**Hand-over after customer visit: small robot arm**

The customer builds catalogue work cells that load machines and sort parts for small machine shops and teaching labs. They need a six-axis industrial robot arm with a twin suction tool, 1,200 a year. Their buyers have little floor space and no robot technician.

**Work**
- Payload 4 kg including the tool, centred up to 40 mm in front of the tool face. Reach 515 mm to the wrist centre.
- Ranges and speeds: waist ±240°, 450°/s; shoulder ±120°, 450°/s; elbow 161°, 300°/s; forearm twist ±200°, 540°/s; wrist bend ±120°, 623°/s; tool roll ±200°, 720°/s.
- Repeatability 0.03 mm.
- The tool picks two flat-faced parts of 0.5 kg, one after the other, from separate raised nests whose height varies by 4 mm. The cell supplies 0.6 bar of vacuum.
- Two signal cables must reach the tool without hanging outside the arm. Two 6 mm air lines may come out at the forearm.
- An overrun at any speed must not wreck the waist.

**Fitting in**
- Existing tables: four M8 bolts on a 160 mm square. Pedestal within 360 x 260 mm, cables unplugged.
- Tool face to ISO 9409-1-31.5-4-M5.
- Existing drive unit in the cell's cabinet: single phase 230 V, 1 kVA, with separate 48-pole power and signal connectors.
- Two people lift it into place: 45 kg at most, tool included.
- Dry indoor shops, IP40.

**Cost**
Works cost at most €6,000, without the drive unit.

**Our means**
We have turning, milling, grinding, sheet-metal, welding, paint and wiring shops. Foundries, forges, moulders, platers, and spring and rubber firms supply us, and motor and gear makers build to our drawings.

The designer's answer:

**Moments down the chain**

The worst static pose is the arm stretched level with 4 kg, so I start at the tool and work back. The wrist bend axis sits 129 mm behind the tool face. The load's centre is therefore 169 mm out: 4 x 9.81 x 0.169 = 6.6 N m, and about 1 N m more for the wrist itself.

I split the reach into a 235 mm upper arm and a 275 mm forearm, with the forearm axis offset 50 mm at the elbow: 235 + √(275² + 50²) = 514.5 mm. At the elbow the payload asks 4 x 9.81 x 0.444 = 17 N m. With the links' estimated masses the total is about 34. The shoulder adds 14.4 kg x 9.81 x 0.235 = 33 N m for everything beyond the elbow, and about 7 for the upper arm. That makes 74.

Repeatability rules out ordinary planetary gears, whose backlash would show at the tool. Every axis gets a strain wave reducer with its own crossed roller bearing. Belts and gears then sit on the fast side, where a 50:1 reducer shrinks their play fifty times.

The speeds set the ratios, with motors and reducers made for 6000 rpm:

- Waist: 400 W, belt 45:72 and 50:1, 450°/s.
- Shoulder: 400 W direct through 80:1, 450°/s and 76 N m continuous.
- Elbow: 150 W, belt 40:47 and 100:1. The housing side moves, so the reducer counts as 101 and gives 303°/s. The motor could give 0.48 x 47/40 x 101 x 0.74 = 42 N m, but the reducer's 40 is the limit.
- Twist and bend: 100 W each, 540 and 630°/s, 15 and 11 N m.
- Roll: 50 W, 720°/s, 5.4 N m.

The stretched arm has about 3.5 kg m² round the waist. The waist's 216 N m peak brings it to 450°/s in about 0.13 s.

**Wires inside joints that turn past a full circle**

The wiring decides the layout more than the loads do. A waist motor on the axis would be simplest, but it would block the way up. I stand it beside the axis, 88 mm away, and leave a 30 mm bore through the reducer. The harness is 23.6 x 13.2 mm, 27 mm across its corners, so it passes.

At the shoulder I weigh a single cheek against a fork. The reducer's bearing could carry the arm from one side, and that would save a casting and a bearing. But the motor fills the axis, and the harness needs a way in at its far end. I choose the fork. The far cheek is a separate casting, so the arm can slide in sideways, and it carries a 100 x 125 x 13 bearing. The harness enters through an 89 mm tube round the 58 mm encoder. That leaves 15.5 mm for a bundle 13.2 thick. It then crosses the elbow through a hollow trunnion of 36 mm bore.

The wrist motors could sit behind the elbow and drive through nested shafts, but those would fill the forearm reducer's bore, where the leads and air hoses need an 18 mm tube. So both motors lie across the forearm. It has 84 mm between its motor seats, and the longer motor is 77.

A roll motor in the wrist would again block the tool's cables. I drive roll across the bend axis with a 1:1 belt and spiral mitre gears. The price is a long wrist, and a roll axis that moves when the wrist bends, which the controller must correct. The hand cables pass the greased gears inside closed tubes. The narrowest has a 7 mm bore, enough for a 4.4 mm plug beside a 2.5 mm cable.

Twist has 490 mm of loose, greased cores coiled under the elbow's cap: 200° over 0.49 m is about 410° a metre. Another 490 mm of hand cable serves bend and roll together.

**Stopping the waist after 480°**

A fixed pin and block allow less than one turn. Instead, a 12 mm hardened pin under the shoulder pushes a steel slider along a curved groove in the base. The slider travels 75° each way, and the waist meets its stop at ±243°.

At full speed the stretched arm carries ½ x 3.5 x 7.85² = 108 J. An acetal buffer at each end of the groove crushes by about 10 mm, at a mean force near 11 kN. The buffer is given up to spare the castings. Shoulder and elbow turn less than a circle, so they have fixed stops, with rubber where space allows; these cannot yet absorb a full-speed blow.

**Castings and the cost limit**

The mass limit rules out iron, and machining these hollow links from solid would waste most of the metal. I use A356 aluminium. Pressure dies for so many large shapes would not pay back at 1,200 a year. The six large cored pieces (base, shoulder, upper arm, elbow, forearm, wrist housing) are sand cast. The other cast pieces, mostly shells that draw straight off a tool, are gravity die cast. Castings mostly get 1° of draft or more and 1.5 mm of stock on machined faces.

The same cost limit makes me repeat pieces. One forearm cover fits both sides, and one slotted steel motor plate serves elbow, bend and roll. Flat covers and motor plates are laser-cut DC01. Hubs, shafts and the tool flange are C45, ground where a bearing is pressed on. Motors, reducers, belts, mitre gears, bearings and connectors are bought.

**Two pads that take turns**

One large pad cannot take two parts separately, so the tool has two sprung heads. Each leans out 20°. With one pad square to its nest, the other's nearest corner stands 5 mm back. Each plunger has 5 mm of stroke. A pad's 20 x 24 mm window at 0.6 bar holds 29 N, against 5 N of part weight.

**Assembly and service**

I build upward from the base: waist drive, slider and buffers, shoulder, upper arm, far cheek, elbow, forearm, wrist. The harness goes in next, then covers and tool. Pin holes at each joint reset the encoders.

The belts are endless and the harness runs through some of them. The hand cables therefore part at 10 mm sockets in the forearm, so the harness can be drawn out. Shoulder and twist can be regreased from outside; the other reducers keep their fill until overhaul. Three lithium cells sit behind a four-screw plate: 6 Ah at 0.2 mA is about 3.4 years without power.

**Where it stands against the brief**

- Payload: to be tested. Bend needs about 8 of 11 N m and elbow 34 of 40, but shoulder needs 74 of 76. Holding 4 kg stretched out leaves that motor almost nothing in hand. Before release the links must be weighed and the motor's heating inside the closed arm worked out; if it falls short, a stronger one must go in.
- Reach: met, 515 mm rounded.
- Speeds: met by ratio at 6000 rpm, axis by axis; roll can lose about 2% while the wrist bends at full speed. This depends on purpose-built motors and reducers, whose life is to be tested.
- Ranges: met joint by joint, at ±240°, ±120°, 161°, ±200°, ±120° and ±200°; the controller bars poses where links or tool would meet. Twist, bend and roll have no hard stops, so there the controller's limits alone protect the leads.
- Repeatability: to be tested.
- Suction: met by calculation for a straight lift, 29 N a pad and 5 mm of stroke; fast swings are to be tested. At full waist speed and reach a part pulls sideways with 0.5 x 7.85² x 0.515 = 16 N, and getting up to that speed in 0.13 s pulls about as hard. Either is more than friction of about 0.5 can hold, so while a pad carries a part the controller keeps the part's whole acceleration, that of turning included, to 10 m/s². With its weight the part then pulls at most 0.5 x (9.81 + 10) = 10 N, and the pad holds 0.5 x 29 / √(1 + 0.5²) = 13 N in any direction. With the part hanging under the wrist at full reach, the waist may then turn at no more than about 250°/s. With the hand stretched out too, the part is 0.75 m out and the limit is about 210°/s. This costs cycle time, and whether the slower turns will do is still to be asked of the customer. At 4 mm of stroke the idle pad clears by only 1 mm, and a part that it already holds must hang beside the nest, which limits the parts' size; their outlines and the nests' spacing are needed to settle it.
- Wiring: met in its route; the life of the twisting leads is to be tested. The air hoses run outside from the forearm and can snag, so their loops must be tried in every wrist pose and guided where they catch.
- Waist overrun: to be tested. A motor that still drives adds about 216 x 0.010 / 0.084 = 26 J to the 108, and the buffer must be sized for both. Renewing a buffer means lifting the shoulder; who does that for buyers without a technician is open.
- Shoulder and elbow overrun: missed. The small rubber buffers there cannot absorb a full-speed blow; the metal behind them takes most of it. If that broke, the arm could swing on into someone, so the arm is not released until both joints have stops that absorb such a blow. The model does not have them. Still to be worked out are how far each stop must yield, what carries its force, and how far the shoulder castings must be cut back so that the arm clears them meanwhile.
- Table, tool face and connectors: met, with four 9 mm holes on a 160 mm square, the ISO 9409-1-31.5-4-M5 face and 48 poles in each connector. The connectors' make and pin order must still be checked against the drive unit.
- Pedestal: met, 317 x 231 mm of 360 x 260 over the air elbows and motor cover.
- Supply: to be tested. The motors' ratings add up to 1.2 kW, so 1 kVA suffices only while they do not all work at full power. The draw over the hardest work cycle is to be worked out, and the controller must cap it.
- Mass: met by estimate, 39.7 of 45 kg with the tool.
- IP40: to be tested. It has to shut out a 1 mm wire. Threads for users' cable clamps run through the walls, so each has a plug screw, and so has the elbow's thread for a transport bracket. A push-in plug closes the wrist bend's 4 mm pin hole through the fork. A waist seam of 1 mm would leave nothing for tolerances, so it is 0.8 mm. At the tool the hand cables' 7 mm bore stays open, but it is a closed pipe that turns square about 120 mm in, and the test wire is stiff and 100 mm long.
- Cost: not costed, so the €6,000 isn't shown; prices for motors, reducers and castings, and our own hours, must be added up before release. Sand-cast links, simple dies and repeated pieces serve it.

design.py (build123d, millimetres) builds the pieces and their assembly, and ends with product, the parts list, where each made piece names the folder of its shop programs. Its other words: bodies: what moves as one, the first standing still; joins: how the copies of a body hold; joints: a tree, each at 0 in the pose drawn; stops: copies that meet at the end of a range; couples: gears, screws, belts and cables; followers: pushed along until they touch; springs: their two ends; cables: drawn only; order: each copy with the way it comes from, and how far; show: about six seconds of the product at work; stands: false if it is held, hung or bolted down; mounted: what a wall, door or bench holds; pushed: stays until it is moved on; yearly: how many are made in a year; spec: the ratings, loads, sizes and flows of such a product; drives: what moves each axis; tools: tool points with their payload; tolerances: datums, sizes and fits that matter, by piece. Part 1 of 6:

FILE: design.py
"""Six-axis industrial robot arm, 4 kg payload, 515 mm reach, wired through the wrist, with a twin suction tool."""
import math
from collections import defaultdict, namedtuple
from functools import cache

from build123d import *
from build123d.topology import SkipClean


SkipClean.clean = False  # crowned faces stay as they are cut
X, Y, Z = Vector(1, 0, 0), Vector(0, 1, 0), Vector(0, 0, 1)
LOW = (Align.CENTER, Align.CENTER, Align.MIN)

# Axes. The arm reaches toward -x. Each link is drawn about its own axis.
SHOULDER_Z, UPPER_ARM, ELBOW_OFFSET, FOREARM, WRIST = 350, 235, 50, 275, 129
WAIST_AT, LEAN_AT, ELBOW_AT, TWIST_AT, BEND_AT, ROLL_AT = 4, 9, -41, 0, 106, 10
STOCK, DRAFT, GAP = 1.5, 1.1, 0.5  # machining stock, casting draft, seam between links
PITCH = {3: 0.5, 4: 0.7, 5: 0.8, 6: 1.0, 8: 1.25, 10: 1.0, 12: 1.0}
CLEARANCE = {3: 3.4, 4: 4.5, 5: 5.5, 6: 6.6, 8: 9}
HEAD = {3: 5.5, 4: 7, 5: 8.5, 6: 10}
COUNTERBORE = {3: 6, 4: 8, 5: 9.5, 6: 11}
KEY_FLATS = {3: 2.5, 4: 3, 5: 4, 6: 5}
BUTTON_HEAD, SUNK_HEAD = {3: (5.7, 1.65), 4: (7.6, 2.2)}, 2.24  # ISO 7380: across and high; ISO 10642: across, in thread diameters
DOWEL_L = {3: 8, 4: 10, 5: 12}
DOWEL_SLOT = 0.4  # a reducer is centred by its pilots, so it takes each dowel in a slot that is this much longer along the radius
WASHER = (4.3, 9, 0.8)
# On the diameter: a pilot's clearance; a ball bearing's outer seat, H7, in which it floats; and its inner seat, ground to m5 (half on small journals, twice on aluminium)
SLIP, FLOAT, TIGHT = 0.04, 0.02, 0.02

# Strain wave units with their own crossed roller bearing, built to the robot maker's drawing for 6000 rpm at the input
# Those of J2 and J4 have a grease inlet and a drain, which drilled ways lead to plugs on the outside; the others keep their fill until the overhaul
Reducer = namedtuple("Reducer", "size ratio torque grams od flange pcd holes screw body depth back face out_d out_pcd out_holes out_screw bore shaft in_d in_pcd in_screw in_long")
GEAR1 = Reducer(32, 50, 76, 3600, 147, 11, 132, 12, 5, 115, 25, 4, 25, 97, 72, 12, 5, 36, 44, 54, 45, 4, 6)
GEAR2 = Reducer(25, 80, 82, 1900, 115, 9, 102, 12, 4, 90, 27.5, 12, 21, 76, 30, 8, 5, 14, 24, 0, 0, 0, 0)
GEAR3 = Reducer(20, 100, 40, 980, 95, 8, 84, 12, 3, 74, 9, 3, 19, 62, 46, 8, 4, 12, 28, 0, 21, 3, 0)
GEAR4 = Reducer(17, 50, 16, 680, 84, 7, 74, 12, 3, 64, 12, 3, 20, 54, 40, 12, 3, 22, 27, 36, 29.5, 3, 5.4)
GEAR5 = Reducer(17, 50, 11, 330, 61, 5, 54.5, 8, 3, 48, 0, 2.5, 21, 42, 25, 8, 3, 12, 16, 30, 24, 3, 4.4)
GEAR6 = Reducer(14, 50, 5.4, 290, 60, 6, 53, 8, 3, 45, 13, 2.5, 12, 39, 31, 12, 3, 12, 16, 30, 24, 3, 5.4)
DRAIN2_AT, INLET4, OUTLET4, GREASE_WAY = 285, (13.5, 9.7), (0, -24), 3  # the J2 drain's angle in its flange; y and z of the two holes in the J4 output
TAPER_PLUG = (10, 8)  # DIN 906 M10 x 1, thread and length; it binds in its blind port, with sealant. Its 1:16 thread is drawn plain
OUT6_PIN_R = 11.3  # the J6 output's screws stand too close for a dowel between them

# The maker's own built-in AC servo motors, 6000 rpm, with a thin brake, an absolute encoder and a short shaft; they are shorter than boxed ones
Motor = namedtuple("Motor", "watts torque grams frame length flange pilot pilot_h pcd screw shaft shaft_l")
BIG = Motor(400, 1.27, 1800, 60, 128, 7, 50, 3, 70, 5, 14, 25)
MEDIUM = Motor(150, 0.48, 750, 40, 89, 5, 30, 2.5, 46, 3, 8, 17)
SMALL = Motor(100, 0.32, 600, 40, 77, 5, 30, 2.5, 46, 3, 8, 17)
TINY = Motor(50, 0.16, 480, 40, 68, 5, 30, 2.5, 46, 3, 8, 17)
KEY_W, KEY_L, KEY_AT, SHAFT_FLAT = 5, 14, 16, 0.5
SOCKET_W, SOCKET_L, SOCKET_H = 14, 11, 6

# 3GT belt stages: teeth on the motor, on the reducer and in the belt, the belt's width, and its middle above the motor's face
Stage = namedtuple("Stage", "motor driven belt width above")
BELT1, BELT3, BELT4, BELT5, BELT6 = Stage(45, 72, 118, 9, 11.5), Stage(40, 47, 127, 6, 12), Stage(36, 48, 76, 6, 12), Stage(35, 40, 110, 6, 9), Stage(32, 32, 135, 6, 12)
TOOTH_PITCH, CORD, GROOVE_W, GROOVE_DEEP, TIP_R, BELT_BACK = 3, 0.38, 2, 1.14, 0.3, 0.8


def pitch_radius(teeth):
    return teeth * TOOTH_PITCH / (2 * math.pi)


def centres(stage):
    """Distance between the pulleys at which the belt is tight."""
    spare = (stage.belt - (stage.motor + stage.driven) / 2) * TOOTH_PITCH / 4
    return spare + math.sqrt(spare**2 - (pitch_radius(stage.driven) - pitch_radius(stage.motor)) ** 2 / 2)


def stand(at, way, along=None):
    """The place at a point whose z points along way."""
    return Plane(Vector(at), x_dir=along or (Y if abs(way.X) > 0.99 else X - way * way.X), z_dir=way).location


def ring(at, way, pcd, count, start=0):
    return [(stand(at, way) * Rot(0, 0, start + 360 * k / count) * Pos(pcd / 2, 0)).position for k in range(count)]


def at_y(y, spots):
    return [Vector(x, y, z) for x, z in spots]


def at_x(x, spots):
    return [Vector(x, y, z) for y, z in spots]


def at_z(z, spots):
    return [Vector(x, y, z) for x, y in spots]


def paired(spots):
    """Each spot and its mirror image in the first coordinate."""
    return [(s * a, b) for a, b in spots for s in (-1, 1)]


def shifted(points, by):
    return [p + by for p in points]


def polar(r, angle):
    return r * math.cos(math.radians(angle)), r * math.sin(math.radians(angle))


def sag(r, off):
    """How far an arc falls at a distance from its crest."""
    return r - math.sqrt(r**2 - off**2)


def tie_middle(bundle):
    """From a screw-mount tie's screw to the middle of what it holds."""
    return Vector(-bundle[0] / 2 - TIE_HEAD[0] - TIE_EYE[0], 0, (bundle[1] + TIE_STRAP[1] + TIE_HEAD[2]) / 2)


# Ball bearings: bore, outside, width
J2_BEARING, J3_BEARING, J5_BEARING, CROSS_BEARING, J6_BEARING = (100, 125, 13), (60, 78, 10), (50, 65, 7), (12, 24, 6), (15, 35, 11)

# The sections of the harness, the two hand cables and their plugs, and the ties that hold them: strap, head, eye
INLINE_D, INLINE_L = 10, 16  # the socket at which a hand cable parts
HAND_D, SLIM_PLUG = 2.5, (4.4, 9, 5)  # a hand cable from there on, and its plug, which passes the wrist's tubes beside the other cable: across, long, and how far it goes in
BUNDLE, HAND_PAIR, PLUG_PAIR = (23.6, 13.2), (2 * HAND_D + 0.2, HAND_D + 0.2), (2 * INLINE_D + 0.6, INLINE_D)
TIE_STRAP, TIE_HEAD, TIE_EYE = (3.6, 1.2), (4.6, 8.8, 6.4), (4.4, 1.8)
TIE_MIDDLE = tie_middle(BUNDLE)
BARB = 0.3  # behind the wall that holds a cable tube

# Hard stops lie just past the controller's ranges. Resin buffers take the blow at J1. The rubber ones at J2 and at the stretched end of J3 only soften a slow one; stops that absorb a full-speed blow there are still to be designed.
WAIST_STOP, REAR_LEAN_STOP, FOLDED_STOP, BUFFER = 243, 120.7, -71.3, (18, 12, 4)

FOOT, FOOT_H, FOOT_R, FOOT_RELIEF, FOOT_PAD, FRONT_EDGE = 202, 16, 20, 3, 61, 103
FOOT_HOLES = paired([(80, -80), (80, 80)])
COLUMN_R, COLUMN_WALL, SEAM_Z, COLLAR_R, COLLAR_H = 95, 7, 190, 100, 37
RIM_Z = SEAM_Z + 0.3  # the shoulder's lower face, 0.8 above the base's, so that a 1 mm wire stays out of the waist
BLOCK_X, BLOCK_HALF, BLOCK_Z, NOTCH_Z, BLOCK_BLEND = 101, 78, 186, 94, 20
LIFTING_EYES, EARTH_STUD = [(86, -66), (86, 66)], Vector(58, -90, FOOT_H - GAP)
SEAT1_Z, DECK_T = 187, 13
# The J1 stop slides in a groove of the deck, so that the shoulder's striker can push it on past a half turn, against a buffer
# The stretched arm with 4 kg at 450 degrees a second (108 J) crushes a buffer by 10 mm, at 9 to 14 kN; the buffer is then renewed
TRACK_R, TRACK_DEEP, TRACK_AT, TRACK_CUTTER, TRACK_FLOOR_Z, SLIDER_HALF = (77, 89), 12, -47, 6, 166, 8
SLIDER_T, SLIDER_FOOT, SLIDER_POST_R, SLIDER_PLAY = 20, 12.5, 83.5, 0.3
DOG_D, DOG_L, DOG_R, DOG_BOSS, RIM_LIP = 12, 36, 81, (24, 200), (85, 196)  # the striker; its boss, across and underside; the lip that keeps stop and buffers in, radius and top
DOG_HOLE, DOG_M6 = 11.98, 0.01  # the striker hangs in a P7 hole, and is ground to m6
CRUSH_W, CRUSH_ANGLE, CRUSH_PIN = 8.5, 21, 6  # a buffer's width and length, and its dowel's angle from the far end
SLIDER_TRAVEL = WAIST_STOP - 180 + SLIDER_HALF + math.degrees(math.asin(DOG_D / 2 / DOG_R))
TRACK_HALF, TRACK_Z = SLIDER_TRAVEL + SLIDER_HALF + CRUSH_ANGLE, SEAM_Z - GAP - TRACK_DEEP
# A pin pushed through the origin holes of two links sets each encoder's zero again
ORIGIN1, ORIGIN_PIN = (-84, 0), {1: 6, 2: 6, 3: 6, 4: 4, 5: 4, 6: 3}
HATCH_D, HATCH_PLATE_D, HATCH_Z, HATCH_T = 120, 146, 7, 2
HATCH_SCREWS = ring((0, 0, HATCH_Z), -Z, 134, 4, 45)
SIDE_Y, SIDE_HALF, SIDE_Z, SIDE_OUT, SIDE_WINDOW = 78, 57, (10, 181), 130, 47
SIDE_SCREWS = paired([(51.5, 19), (51.5, 88), (51.5, 170)])
MOTOR1_Z, PLATE1_T, PLATE1_HALF, LEDGE_X, LEDGE_Y = 143, 5, 43, 38, (99, 112)
LEDGE_IN = BIG.frame / 2 + 3.5  # the motor and its plate pass cast walls, so they have 3.5 and 4 a side
MOTOR1_Y = centres(BELT1)
LEDGE_SCREWS = paired([(LEDGE_X, y) for y in LEDGE_Y])
BOX_X, BOX_HALF, BOX_Z, BOX_KNEE_Z, BOX_LIP_X, BOX_WALL, BOX_EAR = 179, 76, (10, 186), 128, 108, 6, 4
BOX_SCREWS = paired([(71, 17), (71, 91), (71, 178)])
LID_WAY = Vector(BOX_Z[1] - BOX_KNEE_Z, 0, BOX_X - BOX_LIP_X).normalized()
LID = stand(((BOX_LIP_X + BOX_X) / 2, 0, (BOX_Z[1] + BOX_KNEE_Z) / 2), LID_WAY)
LID_SIZE, LID_T, LID_SPOTS = (84, 138), 1.5, paired([(36, -61), (36, 61)])
CONNECTORS, CONNECTOR_SIZE, CONNECTOR_WINDOW = paired([(33, 79)]), (58, 44), (42, 30)
CONNECTOR_SPOTS = paired([(25, -18), (25, 18)])
AIR_PORTS = [(-52, 42), (-26, 42)]
OUTLET_X, OUTLET_Z, OUTLET_Y, OUTLET_H = (107, 171), (22, 81), 74.5, 24
OUTLET_SCREWS = [(150, 75), (113, 52), (150, 28)]
GLAND_Z = (31, 45, 59, 73)
BOARD_SIZE, BOARD_Z, BOARD_T, STANDOFF_H = (132, 62), 133, 1.6, 8
BOARD_SPOTS, CELL_SPOTS = paired([(61.5, -24), (61.5, 24)]), (-38, -18, 2)
BOARD_PLUG = (44, 0)
BAR, BAR_L, BAR_Z, BAR_HOLES = 12, 134, 49, 123  # the square bar that the harness is tied to
BASE_TIE, EARTH_LUG = stand((BLOCK_X + BAR / 2, -TIE_MIDDLE.X, BAR_Z + BAR / 2), Z, Y), stand((BLOCK_X, -BAR_HOLES / 2, 68), X)
CELL_D, CELL_L, HOLDER_SIZE, HOLDER_PINS, HOLDER_PEGS = 14.3, 50.3, (17, 57, 12), 52, (6, 23.25)  # size AA

# Shoulder, about J1
CHEEK_R, CHEEK_LOW_R, CHEEK_DROP, CHEEK_IN, CHEEK_OUT, CHEEK_WALL = 77, 51, 89, 68, 117, 7
CHEEK_CROWN, CHEEK_APEX_Z, SUPPORT_RIM, SCOOP_Y = (450, 1100), 320, 100, 99
DECK = [(-COLUMN_R, 254), (-50, 265), (COLUMN_R, 208)]
DECK_WAY = Vector(DECK[1][1] - DECK[2][1], 0, DECK[2][0] - DECK[1][0]).normalized()
DECK_PLATE = stand((0, 0, DECK[1][1] + DECK[1][0] * DECK_WAY.X / DECK_WAY.Z), DECK_WAY)
DECK_PLATE_SIZE, DECK_SPOTS, DECK_CLAMPS, SHEET_T = (100, 92), paired([(42, -38), (42, 38)]), [(79.5, -42), (79.5, 42)], 2
OUT1_Z, FLOOR1_T, WELL_D, TUBE1 = SEAT1_Z + GEAR1.face, 8, 84, (34, 30)
OUT2_Y, OUT2_DOWELS = 103, 60
SUPPORT_FOOT_Z, SUPPORT_FOOT_Y, SUPPORT_FLOOR = 209, 77, 75
SUPPORT_SCREWS, SUPPORT_DOWELS = [(-48, 232), (48.5, 216), (-29, 252), (8, 246)], [(-11, 250), (18, 232)]
CHANNEL, SLEEVE_Y, SLEEVE_T = (-30, 2, 224.5, 243.5), (42, 79), 0.6  # the harness's way from the well to the far cheek, and its sleeve there
SUPPORT_BOSS_Y = 89
SHOULDER_TIE = stand((sum(CHANNEL[:2]) / 2 - TIE_MIDDLE.X, SUPPORT_BOSS_Y, 283), Y)
SHOULDER_LUG = stand((-36, SUPPORT_BOSS_Y - 0.3, 293), Y, -Z)
SHOULDER_COVER_SCREWS = paired([(46, 402), (62.5, 311), (38, 236)])
SHOULDER_PADS = [((0, 415), 0), ((0, 226), 0)]
CHEEK_PAD, CHEEK_PAD_H, CHEEK_PAD_SPOTS = ((-22, 22), (-102, -50)), 2, paired([(15, -94)])  # on top of the near cheek
PAD_L, PAD_W, PAD_H, PAD_HOLES, PAD_EDGE = 40, 11, 3, 30, 1
FRONT_STOP, FRONT_STOP_SIZE, FRONT_STOP_SPOTS, FRONT_BUFFER = Vector(-59, 53, 260), (24, 26, 12), paired([(5.5, -6.5)]), (22, 12, 12)
REAR_STOP, REAR_STOP_SIZE, REAR_STOP_SCREW = Vector(41.5, 60.5, 222), (29, 12, 13), Vector(-8.5, 0, 7.5)
FRONT_STOP_BOSS, FRONT_STOP_BOSS_DEEP = ((-26, 11), (-12, 0)), 13  # under the front stop's seat, from its middle; it runs into the drum's wall
SUPPORT_SCREW_BOSS = (13, 18)  # round the support cheek's rear thread: across and deep
ORIGIN1_Z, ORIGIN2_R, ORIGIN2_ON_CHEEK, ORIGIN2_ON_ARM = (200, 256), 86, -67, 40  # the J2 holes meet at a lean of 107 degrees
ORIGIN1_RELIEF = (10, 10)  # lets the J1 origin pin past the lip of the rim: across and deep
COVER_WALL, COVER_EDGE, COVER_SEAT, BOSS_R = 3, 6.5, 6, 6

# Upper arm, about J2: z runs to J3
BARREL_R, BARREL_HALF, ARM_BACK, ARM_WALL, SPIGOT_Y = 73, 66, 73, 7, 82
ARM_TILT, ARM_R, ARM_LOW_R, ARM_LOW = 16.4, 58, 39.5, 124
ARM_IN, ARM_FLOOR, ARM_RIM, ARM_OUT, ARM_CROWN = 64, 70, 80, 100, (230, 1500)
HUMP_Z, HUMP_BLEND = 152, ((10, 0.5, 0), (3, 1.3, 3.2), (-0.3, 3, 10))  # sections of the blend into the cheeks: from their inner face, inset and rise
ARM_FRONT = [(-65, -15), (-39, 38), (-3, HUMP_Z)]
ARM_BEVEL = (8, 3)  # on the cheeks' inner front edges, wide and deep: the forearm turns past them with the elbow folded
ARM_EDGE = 0.5  # the round on the cast edges of the cheeks and the lug
DRAIN2_Y, DRAIN2_R = -60.5, 76  # the seat of the J2 drain's plug, under the near disc


def on_cheek(across, along):
    """A spot on the upper arm's cheek, measured from J3 along the cheek's own centre line."""
    a = math.radians(ARM_TILT)
    return across * math.cos(a) - along * math.sin(a), UPPER_ARM + across * math.sin(a) + along * math.cos(a)


ARM_COVER_SCREWS = [on_cheek(*s) for s in [(0, 49.5), *paired([(43, -50.5), (32, -128.5)])]]
ARM_PADS = [(on_cheek(0, 27.5), ARM_TILT), (on_cheek(-33, -96.5), ARM_TILT + 98.5), (on_cheek(33, -96.5), ARM_TILT + 81.5)]
BACK_PLATE_Z, BACK_PLATE_SIZE, BACK_SPOTS = 71, (106, 104), paired([(48, -46), (48, 46)])
STRIKER_X, STRIKER_Y, STRIKER_Z, STRIKER_SIZE = 75, 60, 100.5, (12, 28)  # the pad beside the back plate that meets the rear stop
DISC_HOLE, HUMP_HOLE = polar(71, 147), (16, 156)
MOTOR3 = at_y(-ARM_FLOOR, [on_cheek(0, -centres(BELT3))])[0]
TOWARD_J3 = Vector(-math.sin(math.radians(ARM_TILT)), 0, math.cos(math.radians(ARM_TILT)))
ARM_TIE = stand(at_y(ARM_FLOOR + 0.5, [on_cheek(-TIE_MIDDLE.X, -68)])[0], Y, Y.cross(TOWARD_J3))
ROOT_TIE = stand(at_y(ARM_IN - ARM_WALL, [on_cheek(17, -149)])[0], -Y, Y.cross(TOWARD_J3))  # inside the far wall
TUBE2 = (92, 89)  # lines the far spigot, where the harness passes the J2 motor
ORIGIN3, LUG_TOP = (68.5, -5.5), 16.5  # from J3
LUG_BUFFER = Pos(67.5, -ARM_IN, UPPER_ARM + LUG_TOP) * Rot(DRAFT, 0, 0) * Pos(0, -BUFFER[1] / 2 - 0.5)
PLATE_T, PLATE_SIZE, PLATE_SLOTS, SLOT_PLAY = 3, (-25, 46, 50), [(37, -10), (37, 10)], 4
SLACKEN, TIGHTEN = 5, 2  # how far a motor slides toward its driven pulley, and away from it
HUB_D, HUB_FLANGE_D, HUB_PCD, HUB_T = 68, 86, 77, 4
TRUNNION_PILOT, TRUNNION_BORE, TRUNNION_PCD, TRUNNION_Y = 42, 36, 51, (65, 77.5, 82.5)
# A tab on the trunnion meets a plate on the far cheek when the elbow is folded
TAB_R, TAB_CUTTER, TAB_WIDE, FOLD_AT = 42, 8, 30, 119
TAB_CLEAR = 0.8  # the tab swings this far above the plate's seat
FOLD_STOP, FOLD_STOP_X, FOLD_STOP_Y, FOLD_STOP_SPOTS = stand((0, TRUNNION_Y[1], UPPER_ARM), Y) * Rot(0, 0, FOLD_AT), (36.5, 56.5), (-20, TAB_CUTTER / 2), [(48.5, -1.5), (48.5, -14.5)]

# Elbow, about J3
ELBOW_HALF, DRUM_R, ELBOW_WALL, TWIST_SEAM = 63, 57, 5, -57
SECTION_HALF, SECTION_TOP, SECTION_CROWN, SECTION_EDGE = 62, 54, 110, 5  # the section at the twist seam; its corners sweep a radius of 67
SIDE_CROWN, BACK_CROWN = 300, 400  # the elbow's sides below J4, and its back
CAP_TOP, CAP_FOOT, CAP_BACK, CAP_R, CAP_TAPER = (-22, 104), (61, -37), 82, 78, 1200
CAP_NOTCH, ELBOW_BLOCK = [(7, 61), (57, 48), (66.5, 34), (73, 15), (76.5, -2), (76, -11), (52, -24)], [(-44, 36), (-18, 49.5), (-23.3, 69.5), (-46, 56)]
ELBOW_EYE = Vector(58, -58.5, 34)  # for the transport bracket
CAP_SCREWS, CAP_SEAT_X = paired([(41, -23)]), 58
SEAT3_Y, SEAT4_X, WALL_T = ELBOW_HALF - GEAR3.face, -46, 9
MOTOR4 = Vector(-14.5, 0, ELBOW_OFFSET - centres(BELT4))
POST_Y = 28
POSTS = [Vector(MOTOR4.X - PLATE_T, s * POST_Y, MOTOR4.Z) for s in (-1, 1)]
ELBOW_RUN = Vector(polar(1, 50)[0], 0, polar(1, 50)[1])  # the harness's heading inside the drum
ELBOW_TIE = stand((0, ELBOW_HALF - 10, 33), -Y, -Y.cross(ELBOW_RUN))
TOP_PAD, TOP_PAD_SIZE, TOP_PAD_SPOTS = Vector(-42, 0, ELBOW_OFFSET + SECTION_TOP + 0.5), (12, 42), [(0, -15), (0, 15)]

# Forearm, about J4
FLANGE_X, FLANGE_SPIGOT, FLANGE_SCREWS, TUBE4 = -73, 56, paired([(45, -28), (45, 28)]), (20, 18)
FORK_IN, FORK_FLOOR, FORK_RIM, FORK_OUT, FORK_R, FORK_ROOT, FORK_LIP = 36, 42, 48, 65, 46, -193, -201
LIP_HOLES, LIP_TOP = paired([(42.5, -207)]), 49
FORK_COVER_X, FORK_TAPER, FORK_SEAT, NOSE_R, NOSE_CROWN = -88, 3.3, 4, 49.5, 400
FORK_CROWN = [(-84, SECTION_HALF, SECTION_CROWN), (-135, 64.2, 300), (-210, FORK_OUT, 450), (-330, FORK_OUT - 0.5, 450)]  # the covers' sections: x, crest and radius
FORK_SWEEP, FORK_BOSS_Y = 70, 64  # the covers' long edges are bevelled to this radius about J4
FORK_SCREWS = [(-94, 35), (-94, -35), (-210, 35), (-210, -35), (-311, 0)]
FORK_BOSSES = [(-169, 32), (-169, -32)]
TOP_PLATE, TOP_PLATE_SIZE, TOP_SPOTS = Vector(-141, 0, 48), (120, 72), paired([(54, -29), (54, 29)])
VALVE, VALVE_SIZE, VALVE_SPOTS, VALVE_PORTS = Vector(-120, 0, -51), (72, 60, 8), paired([(30, -24), (30, 24)]), [(25, -9), (25, 9)]
ROOT_D, ROOT_PLATE_SIZE, ROOT_SPOTS = 50, (66, 56), paired([(29, 0)])
GREASE4, ORIGIN4 = Vector(-66, SECTION_HALF - 2, 10), (48, -20.5)
DRAIN4 = Vector(GREASE4.X, 0, -SECTION_TOP)
GUARD_H, GUARD_T, GUARD_SPOTS = 14, 1.5, [(x, s * y) for x, y in ((-24, 25), (46, 26)) for s in (-1, 1)]  # from J5
GUARD = stand((-FOREARM, -FORK_FLOOR - GUARD_H, 0), -Y)
HAND_TIE, PLUG_TIE = stand((-163, -FORK_FLOOR - 1, -35), -Y, -Z), stand((-133, -FORK_FLOOR - 1, -6), -Y, -X)
HAND_WINDOW = Vector(-113, -32, 25)
BRACKET_T, BRACKET_R, BRACKET_K, BRACKET_Y, BRACKET_TONGUE = 1.5, 1.5, 0.43, 7.3, (8, 7.5, 11)  # the tongue's width, its neck's end and its end
MOTOR5 = Vector(-FOREARM + centres(BELT5), -FORK_FLOOR, 0)
MOTOR6 = Vector(-FOREARM + centres(BELT6), FORK_FLOOR, 0)

# Wrist, about J5: z runs to the flange
WRIST_R, WRIST_HALF, NECK_R, NECK_Z, WRIST_BLOCK, WRIST_LID_X, WRIST_WALL, WRIST_EDGE = 46, 35, 35, 105, (-44, 37, 48), -30, 5, 8
NECK_PILOT, NECK_FLANGE, NECK_SCREWS = (52, 3), 7, [(x, s * y) for x, y in ((30, 28), (-35, 28.5)) for s in (-1, 1)]
WRIST_LID_SCREWS = [(0, 96), (-18.5, 55), (18.5, 55)]
GREASE5, VENT5, ORIGIN5, ORIGIN5_BEND = Vector(WRIST_BLOCK[0], 14, 31.5), Vector(WRIST_BLOCK[0], 14, 42), (-36, 37), -100
# The mitre gears run in a close chamber. The port's way points at the outer end of their mesh, and the vent's starts from a lobe at the chamber's other end
CHAMBER_D, CHAMBER_END, VENT_LOBE, VENT_RING = (38, 36), 27, Vector(-25, -10, 10), (3.2, 6, 1)
GREASE5_DEEP, GREASE5_SLOPE, GREASE5_OFF, GREASE5_LONG = 11, 20, 2.8, 24  # the port's thread; its way starts square to the cone of its floor, that far under the axis
VENT_WAY, VENT_FLAT, VENT_FLAT_DEEP = Vector(0, VENT5.Y - VENT_LOBE.Y, VENT5.Z - VENT_LOBE.Z).normalized(), (6, 7), 3  # the slanted way starts on a flat that is square to it
WRIST_POCKET, WRIST_WEB = ((29, WRIST_R - WRIST_WALL), (185, 395)), 8  # lighten the barrel from both sides: radii and angles
OUT5_Y, TUBE5, TUBE6 = FORK_FLOOR + GEAR5.flange - GEAR5.face, (10, 8), (8, 7)
TUBE5_HEAD, TUBE5_END, TUBE6_FOOT = 18, 8, 5.8  # the head in which the two tubes meet
OUT5_WALL, TUBE5_PIN_R, FOOT_BUSH_Z = 6, 8, (3, 11)  # the wall that the head stands on, the dowel that clocks it, and the bush in its side
CARTRIDGE_PILOT, CARTRIDGE_PCD, CARTRIDGE_Y = 34, 42, (28, 36, 45)
MITRE_MODULE, MITRE_TEETH, MITRE_FACE, MITRE_BACK, MITRE_BORE, MITRE_SPIRAL, MESH_LEAD = 1.25, 24, 6, 26, 15, 35, 180
CROSS_BEARINGS_Y, SPACER_D, SPACER_PLAY = (28, 37), 15.5, 0.04  # the spacer between the inner rings is that much longer than the shoulder between the outer ones
SHIM = (15.06, 21, 0.5)  # chosen for the backlash
RING_Z, OUT6_Z = (106, 123), NECK_Z + GEAR6.face
# Tool face to ISO 9409-1-31.5-4-M5
ISO_SPIGOT, ISO_BORE, ISO_PCD, ISO_SCREW, ISO_DOWEL = 40, 20, 31.5, 5, 5
RING_SCREWS = [p for k, p in enumerate(ring((0, 0, OUT6_Z), Z, GEAR6.out_pcd, GEAR6.out_holes, 15)) if k in (2, 3, 5, 6, 8, 9)]
SADDLE, SADDLE_SIZE, SADDLE_EYE = Rot(0, 0, 35) * Pos(0, -28, RING_Z[1]), (8, 8, 5.5), 2.5  # anchors the tie round the hand cables' spare length

ADAPTER_D, ADAPTER_NECK, ADAPTER_Z, ADAPTER_PCD, ADAPTER_SLOT = 41, 22, (6, 29, 40), 30, 6
TOOL_T, TOOL_R, WING_W, WING_FROM, WING_TO, WING_BEND, WING_ANGLES = 8, 26, 28, 34, 30, 20, (153, 207)
WING_R, WING_K, SPRING_COILS, SPRING_FREE = 10, 0.43, 4, 25
GUIDE_AT, GUIDE_D, GUIDE_H, ROD_D, GUIDE_SCREWS, PIN_Z = 15, 23, 22, 10, [(0, -8), (0, 8)], 13
SPRING_D, SPRING_WIRE, SPRING_H, STROKE, COLLAR_T, HEAD_SIZE = 22, 1.5, 21, 5, 4, (26, 30, 18)
SPRING_SPIGOT, COLLAR_FLATS = (18.5, 2), 22
FOAM_T, FOAM_RIM, SEAL_RING = 2, 3, (5.1, 9, 1)  # each pad's window of 20 x 24 holds 29 N at 0.6 bar


# ---------------------------------------------------------------- shapes that several pieces use
def fuse(shapes):
    add(shapes, clean=False)


def hollow_out(shapes):
    add(shapes, mode=Mode.SUBTRACT, clean=False)


def box(x, y, z):
    return Solid.make_box(abs(x[1] - x[0]), abs(y[1] - y[0]), abs(z[1] - z[0]), Plane((min(x), min(y), min(z))))


def rod(at, way, d, length, end_d=None):
    plane = Plane(stand(at, way))
    return Solid.make_cone(d / 2, end_d / 2, length, plane) if end_d else Solid.make_cylinder(d / 2, length, plane)


def spun(profile):
    """A profile of (radius, z) corners, turned about z."""
    return Solid.revolve(Face(Wire.make_polygon([(r, 0, z) for r, z in profile])), 360, Axis.Z)


def outline(*corners):
    """A face through corners; a corner in a list is the middle of an arc between its neighbours."""
    points, edges = [*corners, corners[0]], []
    for k, (a, b) in enumerate(zip(points, points[1:])):
        if isinstance(b, list):
            edges.append(Edge.make_three_point_arc(a, tuple(b), points[k + 2]))
        elif not isinstance(a, list):
            edges.append(Edge.make_line(a, b))
    face = Face(Wire(edges))
    return face if face.normal_at().Z > 0 else outline(*points[:0:-1])


def oblong(x, y, r=0):
    face = outline((x[0], y[0]), (x[1], y[0]), (x[1], y[1]), (x[0], y[1]))
    return face.fillet_2d(r, face.vertices()) if r else face


def centred(size, r=0):
    return oblong((-size[0] / 2, size[0] / 2), (-size[1] / 2, size[1] / 2), r)


def teardrop(top, top_r, low, low_r):
    """Two circles and their common tangents."""
    up = math.atan2(top[1] - low[1], top[0] - low[0])
    side = math.pi / 2 + math.asin((top_r - low_r) / math.dist(top, low))
    on = lambda c, r, a: (c[0] + r * math.cos(up + a), c[1] + r * math.sin(up + a))
    return outline(on(top, top_r, -side), list(on(top, top_r, 0)), on(top, top_r, side), on(low, low_r, side), list(on(low, low_r, math.pi)), on(low, low_r, -side))


def prism(face, height, draft=0):
    return Solid.extrude_taper(face, Z * height, draft) if draft else Solid.extrude(face, Z * height)


def slab(face, y0, y1, draft=0):
    """An outline in x and z, drawn out from y0 to y1 and narrowing toward y1."""
    solid = stand((0, y0, 0), -Y) * prism(face, abs(y1 - y0), draft)
    return solid if y1 < y0 else solid.mirror(Plane.XZ.offset(-y0))


def both(half):
    return half + half.mirror(Plane.XZ)


def crown(apex, along, radii, length=220, width=100):
    """All that lies behind a doubly curved face which looks toward -y; radii: across (one, or one for each half) and along."""
    *across, lengthwise = radii
    on = lambda share: (share * width, -sag(across[0 if share < 0 else -1], share * width))
    face = [on(-1), list(on(-0.5)), on(0), list(on(0.5)), on(1)] if len(across) > 1 else [on(-1), [0, 0], on(1)]
    section = Plane.YZ * outline(*face, (width, -150), (-width, -150))
    axis, turn = Axis((0, 0, -lengthwise), Y), math.degrees(length / lengthwise)
    return stand(apex, -Y, along) * Solid.revolve(section.rotate(axis, -turn), 2 * turn, axis)


def softened(solid, way, radius):
    """The solid with the edges of its face toward way rounded."""
    return solid.fillet(radius, max(solid.faces(), key=lambda f: f.center().dot(way)).edges())


def placed(place, spots, z=0):
    return [(place * Pos(x, y, z)).position for x, y in spots]


# ---------------------------------------------------------------- machined features
# Each cuts the piece that is being built, and is noted in CUTS for its programs. way points from the metal to the tool.
Cut = namedtuple("Cut", "kind name points way sizes")
CUTS = []


def remove(tool, kind, name, points, way, along=None, **sizes):
    CUTS.append(Cut(kind, name, [Vector(p) for p in points], way, dict(sizes, along=along)))
    hollow_out([stand(p, way, along) * tool for p in points])


def cone_tip(d, point=140):
    return d / 2 / math.tan(math.radians(point / 2))


def tapped(name, points, way, m, depth, through=False, above=0.5):
    """Threads, drilled two pitches further than they are tapped; the tap runs two pitches past a through hole."""
    depth += 2 * PITCH[m] * through
    core, floor = m - PITCH[m], depth + 2 * PITCH[m]
    hole = spun([(0, above), (m / 2, above), (m / 2, -depth), (core / 2, -depth), (core / 2, -floor), (0, -floor - cone_tip(core))])
    remove(hole, "tap", name, points, way, m=m, depth=depth, above=above)


def drilled(name, points, way, d, depth, blind=False, ream=False, above=0.5, point=140):
    remove(spun([(0, above), (d / 2, above), (d / 2, -depth), (0, -depth - cone_tip(d, point) * blind)]), "drill", name, points, way, d=d, depth=depth, blind=blind, ream=ream, above=above)


def spot_faced(name, points, way, d, above):
    """A flat seat at each point, cut down from above."""
    remove(Solid.make_cylinder(d / 2, above), "spot", name, points, way, d=d, above=above)


def counterbored(name, points, way, m, depth, above):
    """Holes for cap screws whose heads bear at the points."""
    spot_faced(name, points, way, COUNTERBORE[m], above)
    drilled(name, points, way, CLEARANCE[m], depth)


def countersunk(name, points, way, m, depth):
    d, head = CLEARANCE[m], SUNK_HEAD * m
    remove(spun([(0, 0), (head / 2, 0), (d / 2, (d - head) / 2), (d / 2, -depth), (0, -depth)]), "drill", name, points, way, d=d, depth=depth, blind=False, ream=False, above=0, countersink=head)


def doweled(name, place, d, depth=0, above=0.5):
    """A reamed hole for a dowel whose middle is at the place, z toward the other piece; blind if it has no depth."""
    drilled(name, [place.position], Plane(place).z_dir, d, depth or DOWEL_L[d] / 2 + 1, blind=not depth, ream=True, above=above)


def housing_pin(g, seat, z=0):
    """The dowel that clocks a reducer's housing stands halfway between two screws."""
    return seat * Rot(0, 0, 90 + 180 / g.holes) * Pos(g.pcd / 2, 0, z)


def output_pin(g, seat):
    return seat * Rot(0, 0, 90 + 180 / g.out_holes) * Pos(OUT6_PIN_R if g is GEAR6 else g.out_pcd / 2, 0, g.face) * Rot(180, 0, 0)


def bored(name, at, way, d, depth, cored=0, fit=False, above=0):
    """A round pocket from the face at "at"; cored: the hole that is there already. A fit has a lead-in."""
    mouth = [(d / 2, -0.5), (d / 2 + 0.5, 0), (d / 2 + 0.5, above + 0.01)] if fit else [(d / 2, above + 0.01)]
    remove(spun([(0, -depth), (d / 2, -depth), *mouth, (0, above + 0.01)]), "bore", name, [at], way, d=d, depth=depth, cored=cored, fit=fit, above=above)


def spigot(name, at, way, d, depth, outside):
    """Leaves a round boss standing, from its end at "at", with a lead-in."""
    remove(spun([(d / 2 - 0.5, 0), (d / 2, -0.5), (d / 2, -depth), (outside / 2, -depth), (outside / 2, 0.01), (d / 2 - 0.5, 0.01)]), "spigot", name, [at], way, d=d, depth=depth, outside=outside)


def faced(name, at, way, size, above, cutter, along=None):
    """A flat about "at"; its corners keep the cutter's radius."""
    remove(prism(centred(size, cutter / 2 - 0.01), above), "face", name, [at], way, along, size=size, above=above, cutter=cutter)


def sector(radii, angles, side=0):
    """A piece of a ring, whose ends lie side beyond its two radii."""
    end = lambda r, a, s: polar(r, a + s * math.degrees(math.asin(side / r)))
    (inner, outer), (first, last), middle = radii, angles, sum(angles) / 2
    return outline(end(outer, first, -1), list(polar(outer, middle)), end(outer, last, 1), end(inner, last, 1), list(polar(inner, middle)), end(inner, first, -1))


def swept(name, at, way, radii, angles, above, cutter):
    """A curved pocket about "at"; the cutter's axis runs between the two angles."""
    face = sector(radii, angles, cutter / 2)
    remove(prism(face.fillet_2d(cutter / 2, face.vertices()), above), "sector", name, [at], way, radii=radii, angles=angles, above=above, cutter=cutter)


def back_faced(name, at, way, d, side, bore):
    """A round flat on the inside of a fork, cut by a disc that goes in through a bore; the metal lies toward way if side is 1."""
    remove(rod((0, 0, 0), -Z * side, d, STOCK + 1), "disc", name, [at], way, d=d, side=side, bore=bore)


def toothed(teeth, z0, z1):
    """Round grooves with rounded tips, for a 3GT belt."""
    outside = pitch_radius(teeth) - CORD
    centre, apart = Vector(outside - GROOVE_DEEP + GROOVE_W / 2, 0), GROOVE_W / 2 + TIP_R
    tip = Vector(polar(outside - TIP_R, math.degrees(math.acos(((outside - TIP_R) ** 2 + centre.X**2 - apart**2) / (2 * (outside - TIP_R) * centre.X)))))
    out, down = tip.normalized(), (centre - tip).normalized()
    a, b, c, d = [(p.X, p.Y) for p in (tip + down * TIP_R, tip + (down + out).normalized() * TIP_R, tip + out * (TIP_R + 0.005), tip + out * 2)]
    groove = outline(a, list(b), c, d, (d[0], -d[1]), (c[0], -c[1]), [b[0], -b[1]], (a[0], -a[1]), [outside - GROOVE_DEEP, 0])
    CUTS.append(Cut("teeth", "belt grooves", [Z * z1], Z, dict(teeth=teeth, centre=centre, tip=tip, depth=z1 - z0)))
    hollow_out([Pos(0, 0, z0) * Rot(0, 0, 360 * k / teeth) * prism(groove, z1 - z0) for k in range(teeth)])


def turned(outside, inside=()):
    """A turned body from the (diameter, z) corners of its outside and its bore, each with z rising."""
    CUTS.append(Cut("turn", "blank", [], Z, dict(outside=outside, inside=inside)))
    bore = [(d / 2, z) for d, z in inside[::-1]] or [(0, outside[-1][1]), (0, outside[0][1])]
    with BuildSketch(Plane.XZ) as profile:
        Polygon(*[(d / 2, z) for d, z in outside], *bore, align=None)
    revolve(profile.sketch, Axis.Z)


def cut_plate(face, thickness, holes=(), d=0, slots=()):
    """A laser-cut plate on z = 0, with round holes, and slots (x, y, length, width) along x."""
    with BuildSketch() as flat:
        add(face)
        for spot in holes:
            with Locations(spot):
                Circle(d / 2, mode=Mode.SUBTRACT)
        for x, y, length, width in slots:
            with Locations((x, y)):
                SlotCenterToCenter(length, width, mode=Mode.SUBTRACT) if length else Circle(width / 2, mode=Mode.SUBTRACT)
    CUTS.append(Cut("laser", "blank", [], Z, dict(face=flat.sketch.face(), thickness=thickness)))
    extrude(flat.sketch, amount=thickness, dir=Z)


def wall_bosses(face, spots, r, y0, y1):
    """Bosses for screws, which run into the nearest wall of an outline and narrow toward y1."""
    ways = [Vector(face.outer_wire().closest_points(Vertex(*spot, 0))[0]) - Vector(spot) for spot in spots]
    return [slab(Pos(*spot) * Rot(0, 0, math.degrees(math.atan2(way.Y, way.X))) * oblong((-r, 4 * r), (-r, r), r - 0.1), y0, y1, 2) for spot, way in zip(spots, ways)]


def pad_holes(pads):
    return [(x + s * PAD_HOLES / 2 * math.cos(math.radians(a)), z + s * PAD_HOLES / 2 * math.sin(math.radians(a))) for (x, z), a in pads for s in (-1, 1)]


def clamp_pads(pads, y0, limit):
    """Raised oblong pads for users' cable clamps; their tops follow the crown."""
    return [softened(slab(Pos(*spot) * Rot(0, 0, angle) * centred((PAD_L + 1, PAD_W + 1), PAD_W / 2), y0, y0 - 16, 3) & limit, -Y, PAD_EDGE) for spot, angle in pads]


def pad_plugs(side, pads, out, apex_z, along, radii):
    """Where the plug screws lie in the pads' threads, a little below the crowned tops."""
    runs = [Vector(x, 0, z - apex_z) for x, z in pad_holes(pads)]
    return [Vector(run.X, side * (out + PAD_H - 0.6 - sag(radii[0], run.dot(Y.cross(along))) - sag(radii[1], run.dot(along))), run.Z + apex_z) for run in runs]


# ---------------------------------------------------------------- base
def block_blend():
    """Between the column and the near side of the rear block."""
    r, side = BLOCK_BLEND + 0.1, BLOCK_HALF + BLOCK_BLEND
    centre = Vector(math.sqrt((COLUMN_R + BLOCK_BLEND) ** 2 - side**2), -side)
    return prism(outline((0, 0), (centre.X, centre.Y), (centre.X, 0)), SEAM_Z) - rod(centre, Z, 2 * r, SEAM_Z)


@cache
def base_skin():
    rise = FOOT / 2 * math.tan(math.radians(DRAFT))
    drawn = lambda top, half: both(slab(oblong((-half, half), (-STOCK - rise, top + rise)), 0, -FOOT / 2 - 3, DRAFT))
    block = softened(slab(oblong((40, BLOCK_X + STOCK + rise), (5, BLOCK_Z + rise), 4), 0, -BLOCK_HALF, DRAFT), -Y, 2.5)
    notch = Solid.make_loft([(stand((0, -y, 0), -Y) * oblong(x, (-20, z))).outer_wire() for y, x, z in ((BLOCK_HALF + 1, (56, 92), NOTCH_Z + 1), (BLOCK_HALF - 12, (66, 85), NOTCH_Z - 15))], True)
    collar = outline((80, 5), (COLLAR_R + 6, 5), (COLLAR_R + 6, FOOT_H - 0.4), [COLLAR_R + 1.7, FOOT_H + 2.2], (COLLAR_R, FOOT_H + 7), (COLLAR_R, COLLAR_H - 4), [COLLAR_R - 0.6, COLLAR_H - 1.9],
                     (COLLAR_R - 2.5, COLLAR_H - 0.3), [COLUMN_R + 0.6, COLLAR_H + 1.4], (COLUMN_R - 0.3, COLLAR_H + 4), (80, COLLAR_H + 4))
    with BuildPart() as skin:
        fuse(rod((0, 0, -5), Z, 2 * COLUMN_R, SEAM_Z + 10) & drawn(SEAM_Z + GAP, FOOT))
        fuse(softened(Pos(0, 0, -5) * prism(centred((FOOT + 4, FOOT), FOOT_R), FOOT_H + 5 + rise + 0.2), Z, 4) & drawn(FOOT_H, FOOT / 2 + 1.5))
        fuse(Solid.revolve(Plane.XZ * collar, 360, Axis.Z) & prism(centred((FOOT + 2, FOOT - 0.6), FOOT_R), 60))
        hollow_out(box((-110, 110), (-110, 110), (-10, -STOCK)))
        fuse(both(block - notch))
        fuse(block_blend() & slab(oblong((30, BLOCK_X), (NOTCH_Z, BLOCK_Z + rise - 2)), 0, -COLUMN_R, DRAFT))
        fuse(slab(oblong((-52, 52), (1, 14)), -FOOT / 2 + 3, -FOOT / 2 - STOCK, 3))  # reference edges
        fuse(both(slab(oblong((-FRONT_EDGE - STOCK - 1, 6 - FOOT / 2), (1, 15)), 0, -52, DRAFT)))
        fuse(slab(oblong((-SIDE_HALF - 1, SIDE_HALF + 1), (SIDE_Z[0] - 2, SIDE_Z[1] + 2), 6), 55, SIDE_Y + STOCK, DRAFT))  # flange for the motor cover
        hollow_out(slab(oblong((-SIDE_HALF - 1.6, SIDE_HALF + 1.6), (SIDE_Z[0] - 1.6, SIDE_Z[1] + 1.6), 6), SIDE_OUT, SIDE_Y + STOCK, DRAFT))
        fuse(slab(oblong((-SIDE_HALF + 6, SIDE_HALF - 6), (2, SIDE_Z[0] - 1), 2), 90, SIDE_OUT - 8, 2))  # toe under the cover
        fuse([box((s * LEDGE_IN, s * PLATE1_HALF), (60, LEDGE_Y[1] + 7), (MOTOR1_Z - 12, MOTOR1_Z - 2)) for s in (-1, 1)])  # ledges for the motor plate
        fuse([box((s * LEDGE_IN, s * PLATE1_HALF), (LEDGE_Y[0] - 6, LEDGE_Y[1] + 7), (MOTOR1_Z - 3, MOTOR1_Z + STOCK)) for s in (-1, 1)])
    return skin.part

@cache
def base_room():
    floor, roof = HATCH_Z + 8, SEAT1_Z - DECK_T
    with BuildPart() as room:
        hollow = rod((0, 0, floor), Z, 2 * (COLUMN_R - COLUMN_WALL), TRACK_FLOOR_Z - floor)
        dome = rod((0, 0, TRACK_FLOOR_Z - 1), Z, 2 * TRACK_R[0] + 2, roof - TRACK_FLOOR_Z + 1, GEAR1.pcd + 8)
        fuse(hollow.fillet(4, hollow.edges().filter_by(GeomType.CIRCLE)) + dome - box((-100, 100), (SIDE_Y - 10, 100), (0, 200)))
        fuse(stand((30, 0, 0), X) * prism(oblong((-55, 55), (FOOT_H + 8, roof - 4), 8), 105))  # way to the connector box
        fuse(slab(oblong((-SIDE_WINDOW, SIDE_WINDOW), (floor - 3, roof - 2), 6), 40, SIDE_OUT + 15))  # window for the motor
        fuse(rod((0, 0, -35), Z, HATCH_D, 60))
        fuse(rod((0, 0, roof - 5), Z, GEAR1.body - 4, 55))
        for s in (-1, 1):
            hollow_out(box((s * LEDGE_IN, s * 95), (56, SIDE_Y + STOCK), (MOTOR1_Z - 12, MOTOR1_Z - 2)))
            hollow_out(box((s * LEDGE_IN, s * 95), (60, LEDGE_Y[1] + 7), (MOTOR1_Z - 12, MOTOR1_Z - 2)))
            hollow_out(box((s * LEDGE_IN, s * 95), (LEDGE_Y[0] - 6, LEDGE_Y[1] + 7), (MOTOR1_Z - 3, MOTOR1_Z + STOCK)))
    return room.part


BOARD = stand((BLOCK_X + STANDOFF_H, 0, BOARD_Z), X)
BAR_SCREWS = at_x(BLOCK_X, paired([(BAR_HOLES / 2, BAR_Z)]))
J1_SCREWS = ring((0, 0, SEAT1_Z), Z, GEAR1.pcd, GEAR1.holes)
SEAT1 = stand(Z * SEAT1_Z, Z)
CRUSH_R = (TRACK_R[1] - SLIDER_PLAY - CRUSH_W, TRACK_R[1] - SLIDER_PLAY)
CRUSH_PINS = [Rot(0, 0, TRACK_AT + s * (TRACK_HALF - CRUSH_PIN)) * Pos(sum(CRUSH_R) / 2, 0, TRACK_Z) for s in (-1, 1)]


def make_base():
    middle, height = sum(SIDE_Z) / 2, SIDE_Z[1] - SIDE_Z[0]
    with BuildPart() as base:
        fuse(base_skin())
        hollow_out(base_room())
        faced("mounting face", (0, 10, 0), -Z, (FOOT + 50, FOOT + 70), 3, 50)
        faced("relief between the feet", (0, 10, FOOT_RELIEF), -Z, (2 * FOOT_PAD, FOOT + 70), FOOT_RELIEF + 1, 50)
        faced("relief between the feet", (0, 0, FOOT_RELIEF), -Z, (FOOT + 60, 2 * FOOT_PAD), FOOT_RELIEF + 1, 50)
        faced("front reference edge", (-FRONT_EDGE - 8, 0, FOOT_H), -Z, (16, 124), FOOT_H, 12)
        bored("bottom plate recess", (0, 0, FOOT_RELIEF), -Z, HATCH_PLATE_D + 2, HATCH_Z - FOOT_RELIEF, cored=HATCH_D)
        tapped("bottom plate", HATCH_SCREWS, -Z, 4, 8.5, through=True)
        drilled("foot bolts", at_z(0, FOOT_HOLES), -Z, CLEARANCE[8], FOOT_H + 2, above=4)
        faced("waist seam", (0, 0, SEAM_Z - GAP), Z, (2 * COLUMN_R + 30, 2 * COLUMN_R + 30), 6, 50)
        bored("reducer seat", (0, 0, SEAM_Z - GAP), Z, GEAR1.od + 2, SEAM_Z - GAP - SEAT1_Z, cored=GEAR1.body - 4)
        bored("reducer pilot", (0, 0, SEAT1_Z), Z, GEAR1.body + SLIP, DECK_T + 0.5, cored=GEAR1.body - 4, fit=True)
        tapped("reducer", J1_SCREWS, Z, GEAR1.screw, DECK_T + 0.5, through=True)
        doweled("reducer's dowel", housing_pin(GEAR1, SEAT1), GEAR1.screw)
        reach = TRACK_HALF + 0.1 - math.degrees(TRACK_CUTTER / sum(TRACK_R))
        swept("track for the waist stop", Z * TRACK_Z, Z, TRACK_R, (TRACK_AT - reach, TRACK_AT + reach), TRACK_DEEP + 0.5, TRACK_CUTTER)
        drilled("buffers' dowels", [pin.position for pin in CRUSH_PINS], Z, 3, DOWEL_L[3] / 2 + 1, blind=True, ream=True, above=TRACK_DEEP)
        drilled("origin hole", at_z(SEAM_Z - GAP, [ORIGIN1]), Z, ORIGIN_PIN[1], 8, blind=True, ream=True)
        for s in (-1, 1):
            faced("motor ledge", (s * LEDGE_X, sum(LEDGE_Y) / 2 + 2, MOTOR1_Z), Z, (17, 34), 3, 12)
        tapped("motor plate", at_z(MOTOR1_Z, LEDGE_SCREWS), Z, 4, 12.5, through=True)
        spot_faced("lifting eyes", at_z(BLOCK_Z, LIFTING_EYES), Z, 14, 4)
        tapped("lifting eyes", at_z(BLOCK_Z, LIFTING_EYES), Z, 8, 14)
        spot_faced("bolt seats", at_z(FOOT_H - GAP, FOOT_HOLES[::2]), Z, 18, 4)
        for x, y in FOOT_HOLES[1::2]:  # the rear pair lie under the block, so their seats are milled from the side
            way = Y * math.copysign(1, y)
            for inward, wide, above in ((5, 23, 26.5), (8.5, 18.5, 4)):
                faced("rear bolt seat", Vector(x, y, FOOT_H - GAP + 3.25) - way * inward, way, (wide, 6.5), above, 6)
        spot_faced("earth screw's seat", [EARTH_STUD], Z, 13, 4)
        tapped("earth screw", [EARTH_STUD], Z, 4, 8.5)
        faced("connector box face", (BLOCK_X, 0, 96), X, (2 * BLOCK_HALF + 70, 230), 6, 50)
        tapped("connector box", at_x(BLOCK_X, BOX_SCREWS), X, 4, 9)
        tapped("board standoffs", placed(BOARD, BOARD_SPOTS, -STANDOFF_H), X, 3, 7)
        tapped("harness bar and earth lug", [*BAR_SCREWS, EARTH_LUG.position], X, 4, 9.5)
        for s in (-1, 1):
            faced("cover flange", (s * (SIDE_HALF - 6.3), SIDE_Y, middle), Y, (14, height + 1.4), 5, 10)
        for z in (SIDE_Z[0] + 5, SIDE_Z[1] - 5):
            faced("cover flange", (0, SIDE_Y, z), Y, (2 * SIDE_HALF + 1.4, 11.4), 5, 10)
        tapped("motor cover", at_y(SIDE_Y, SIDE_SCREWS), Y, 4, 8.5)
        faced("reference edge", (0, -FOOT / 2 - 0.2, 8), -Y, (124, 22), 3, 20)
    return base.part


def make_waist_stop():
    """Its foot runs under the lip of the shoulder's rim, which keeps it in its track; the striker meets its post."""
    face = sector((TRACK_R[0] + SLIDER_PLAY, TRACK_R[1] - SLIDER_PLAY), (-SLIDER_HALF, SLIDER_HALF))
    with BuildPart() as stop:
        cut_plate(face.fillet_2d(1, face.vertices()), SLIDER_T)
        swept("step", Z * SLIDER_FOOT, Z, (SLIDER_POST_R, SLIDER_POST_R + 11), (-SLIDER_HALF - 4, SLIDER_HALF + 4), SLIDER_T - SLIDER_FOOT + 0.5, 10)
    return stop.part


def make_waist_buffer():
    """Lies against the end of the track, whose spare width it fills as it is crushed."""
    face = sector(CRUSH_R, (CRUSH_PIN - CRUSH_ANGLE, CRUSH_PIN))
    with BuildPart() as buffer:
        cut_plate(face.fillet_2d(TRACK_CUTTER / 2, face.vertices()), TRACK_DEEP)
        drilled("dowel", [(sum(CRUSH_R) / 2, 0, TRACK_DEEP)], Z, 3, TRACK_DEEP + 0.5, ream=True)
    return buffer.part


def make_bottom_plate():
    with BuildPart() as plate:
        cut_plate(Face(Wire.make_circle(HATCH_PLATE_D / 2)), HATCH_T, [(p.X, p.Y) for p in HATCH_SCREWS], CLEARANCE[4])
    return plate.part


def make_harness_bar():
    with BuildPart() as bar:
        with Locations((BLOCK_X + BAR / 2, 0, BAR_Z)):
            Box(BAR, BAR_L, BAR)
        drilled("fixing screws", shifted(BAR_SCREWS, X * BAR), X, CLEARANCE[4], BAR + 0.5)
        tapped("harness tie", [BASE_TIE.position], Z, 4, BAR + 0.5, through=True)
    return bar.part


def motor_cover_body(wall):
    face = oblong((wall - SIDE_HALF, SIDE_HALF - wall), (SIDE_Z[0] + wall, SIDE_Z[1] - wall), 8 - wall)
    top = crown((0, wall - SIDE_OUT, sum(SIDE_Z) / 2), Z, (260, 9000)).mirror(Plane.XZ)
    return softened(slab(face, SIDE_Y - STOCK - bool(wall), SIDE_OUT + 5, 1.2) & top, Y, 7 - wall)


def screw_grooves(r, y, corner=0):
    """Grooves that open sideways, for the heads of the motor cover's screws; corner runs the outer ones into the end walls."""
    grooves = [oblong(sorted((x - math.copysign(r, x), math.copysign(SIDE_HALF + 20, x))), (z - r - corner * (z < 50), z + r + corner * (z > 150)), r - 0.1) for x, z in SIDE_SCREWS]
    return [slab(g, SIDE_OUT + 2, y, 1.2) for g in grooves]


@cache
def motor_cover_skin():
    return motor_cover_body(0) - screw_grooves(5.6, SIDE_Y + 6)


@cache
def motor_cover_room():
    return motor_cover_body(COVER_WALL + 0.3) - screw_grooves(8.8, SIDE_Y - 5, 12)


def make_motor_cover():
    with BuildPart() as cover:
        fuse(motor_cover_skin())
        hollow_out(motor_cover_room())
        faced("rim", (0, SIDE_Y, sum(SIDE_Z) / 2), -Y, (150, 210), 3, 50)
        counterbored("fixing screws", at_y(SIDE_Y + 5, SIDE_SCREWS), Y, 4, 6, 2)
    return cover.part


def box_body(wall):
    front, (low, high) = BLOCK_X - STOCK - bool(wall), BOX_Z
    slope = wall / LID_WAY.Z
    side = outline((front, low + wall), (BOX_X - 9 - wall, low + wall + 1.5), (BOX_X - 8.5 - wall, low + wall + 12), (BOX_X - wall, low + wall + 13),
                   (BOX_X - wall, BOX_KNEE_Z - slope + wall * LID_WAY.X / LID_WAY.Z), (BOX_LIP_X - (slope - wall) * LID_WAY.Z / LID_WAY.X, high - wall), (front, high - wall + 0.3))
    plan = stand((front, 0, 0), X) * prism(oblong((wall - BOX_HALF, BOX_HALF - wall), (-20, 220)), 100, DRAFT)
    body = slab(side, 100, -100) & plan
    return body.fillet(3, [e for f in body.faces() if abs(f.normal_at().Y) > 0.9 for e in f.edges() if e.center().X > BOX_LIP_X + 1])


def box_grooves(r, x):
    grooves = [oblong(sorted((y - math.copysign(r, y), math.copysign(100, y))), (z - r - 9 * (z < 50), z + r + 9 * (z > 150)), r - 0.1) for y, z in BOX_SCREWS]
    return [(stand((BOX_X + 2, 0, 0), X) * prism(g, BOX_X + 2 - x, DRAFT)).mirror(Plane.YZ.offset(BOX_X + 2)) for g in grooves]


@cache
def connector_box_skin():
    return box_body(0) - box_grooves(6, BLOCK_X + BOX_EAR + 1)


@cache
def connector_box_room():
    return box_body(BOX_WALL) - box_grooves(10.5, BLOCK_X - 5)


CONNECTOR_SCREWS = [Vector(BOX_X, y + u, z + v) for y, z in CONNECTORS for u, v in CONNECTOR_SPOTS]


def make_connector_box():
    with BuildPart() as shell:
        fuse(connector_box_skin())
        hollow_out(connector_box_room())
        faced("rim", (BLOCK_X, 0, sum(BOX_Z) / 2), -X, (190, 215), 3, 50)
        counterbored("fixing screws", at_x(BLOCK_X + BOX_EAR, BOX_SCREWS), X, 4, BOX_EAR + 1, 2)
        for y, z in CONNECTORS:
            faced("connector window", (BOX_X - BOX_WALL - 1, y, z), X, CONNECTOR_WINDOW, BOX_WALL + 2, 8)
        tapped("connectors", CONNECTOR_SCREWS, X, 3, BOX_WALL + 0.5, through=True)
        tapped("air couplings", at_x(BOX_X, AIR_PORTS), X, 12, BOX_WALL + 0.5, through=True)
        faced("outlet seat", (sum(OUTLET_X) / 2 + 5, OUTLET_Y, sum(OUTLET_Z) / 2), Y, (OUTLET_X[1] - OUTLET_X[0] + 12, OUTLET_Z[1] - OUTLET_Z[0] + 2), 3, 8)
        bored("way for the leads", (135, OUTLET_Y, 52), Y, 26, BOX_WALL + 1)
        tapped("cable outlet", at_y(OUTLET_Y, OUTLET_SCREWS), Y, 3, BOX_WALL + 0.5, through=True)
        faced("battery window", (LID * Pos(-2, 0, -BOX_WALL - 1)).position, LID_WAY, (58, 108), BOX_WALL + 2, 12)
        tapped("battery cover", placed(LID, LID_SPOTS), LID_WAY, 4, BOX_WALL + 0.5, through=True)
    return shell.part


def make_battery_cover():
    with BuildPart() as plate:
        cut_plate(centred(LID_SIZE, 4), LID_T, LID_SPOTS, CLEARANCE[4])
    return plate.part


@cache
def outlet_skin():
    return softened(slab(oblong(OUTLET_X, OUTLET_Z, 4), OUTLET_Y - STOCK, OUTLET_Y + OUTLET_H, 1), Y, 2)


@cache
def outlet_room():
    room = slab(oblong((OUTLET_X[0] + 3.5, OUTLET_X[1] - 6), (OUTLET_Z[0] + 3.5, OUTLET_Z[1] - 3.5), 3), OUTLET_Y - STOCK - 1, OUTLET_Y + OUTLET_H - 3.5, 1.5)
    return room - [rod(p, Y, 9.5, OUTLET_H + 3, 11) for p in at_y(OUTLET_Y - 3, OUTLET_SCREWS)]


GLANDS = [Vector(OUTLET_X[1] - 0.5, OUTLET_Y + 11, z) for z in GLAND_Z]


def make_cable_outlet():
    with BuildPart() as outlet:
        fuse(outlet_skin())
        hollow_out(outlet_room())
        faced("rim", (sum(OUTLET_X) / 2, OUTLET_Y, sum(OUTLET_Z) / 2), -Y, (100, 96), 3, 50)
        counterbored("fixing screws", at_y(OUTLET_Y + OUTLET_H - 4, OUTLET_SCREWS), Y, 3, OUTLET_H - 3, 5)
        faced("gland face", (OUTLET_X[1] - 0.5, OUTLET_Y + OUTLET_H / 2, sum(OUTLET_Z) / 2), X, (40, 76), 2, 20)
        tapped("glands", GLANDS, X, 8, 7, through=True)
    return outlet.part


def make_battery_board():
    with BuildPart() as board:
        with BuildSketch():
            RectangleRounded(*BOARD_SIZE, 2)
            with Locations(*BOARD_SPOTS):
                Circle(1.6, mode=Mode.SUBTRACT)
            with Locations(*[(x + s * HOLDER_PEGS[0], s * HOLDER_PEGS[1]) for x in CELL_SPOTS for s in (-1, 1)]):
                Circle(1.3, mode=Mode.SUBTRACT)
        extrude(amount=BOARD_T)
    return board.part
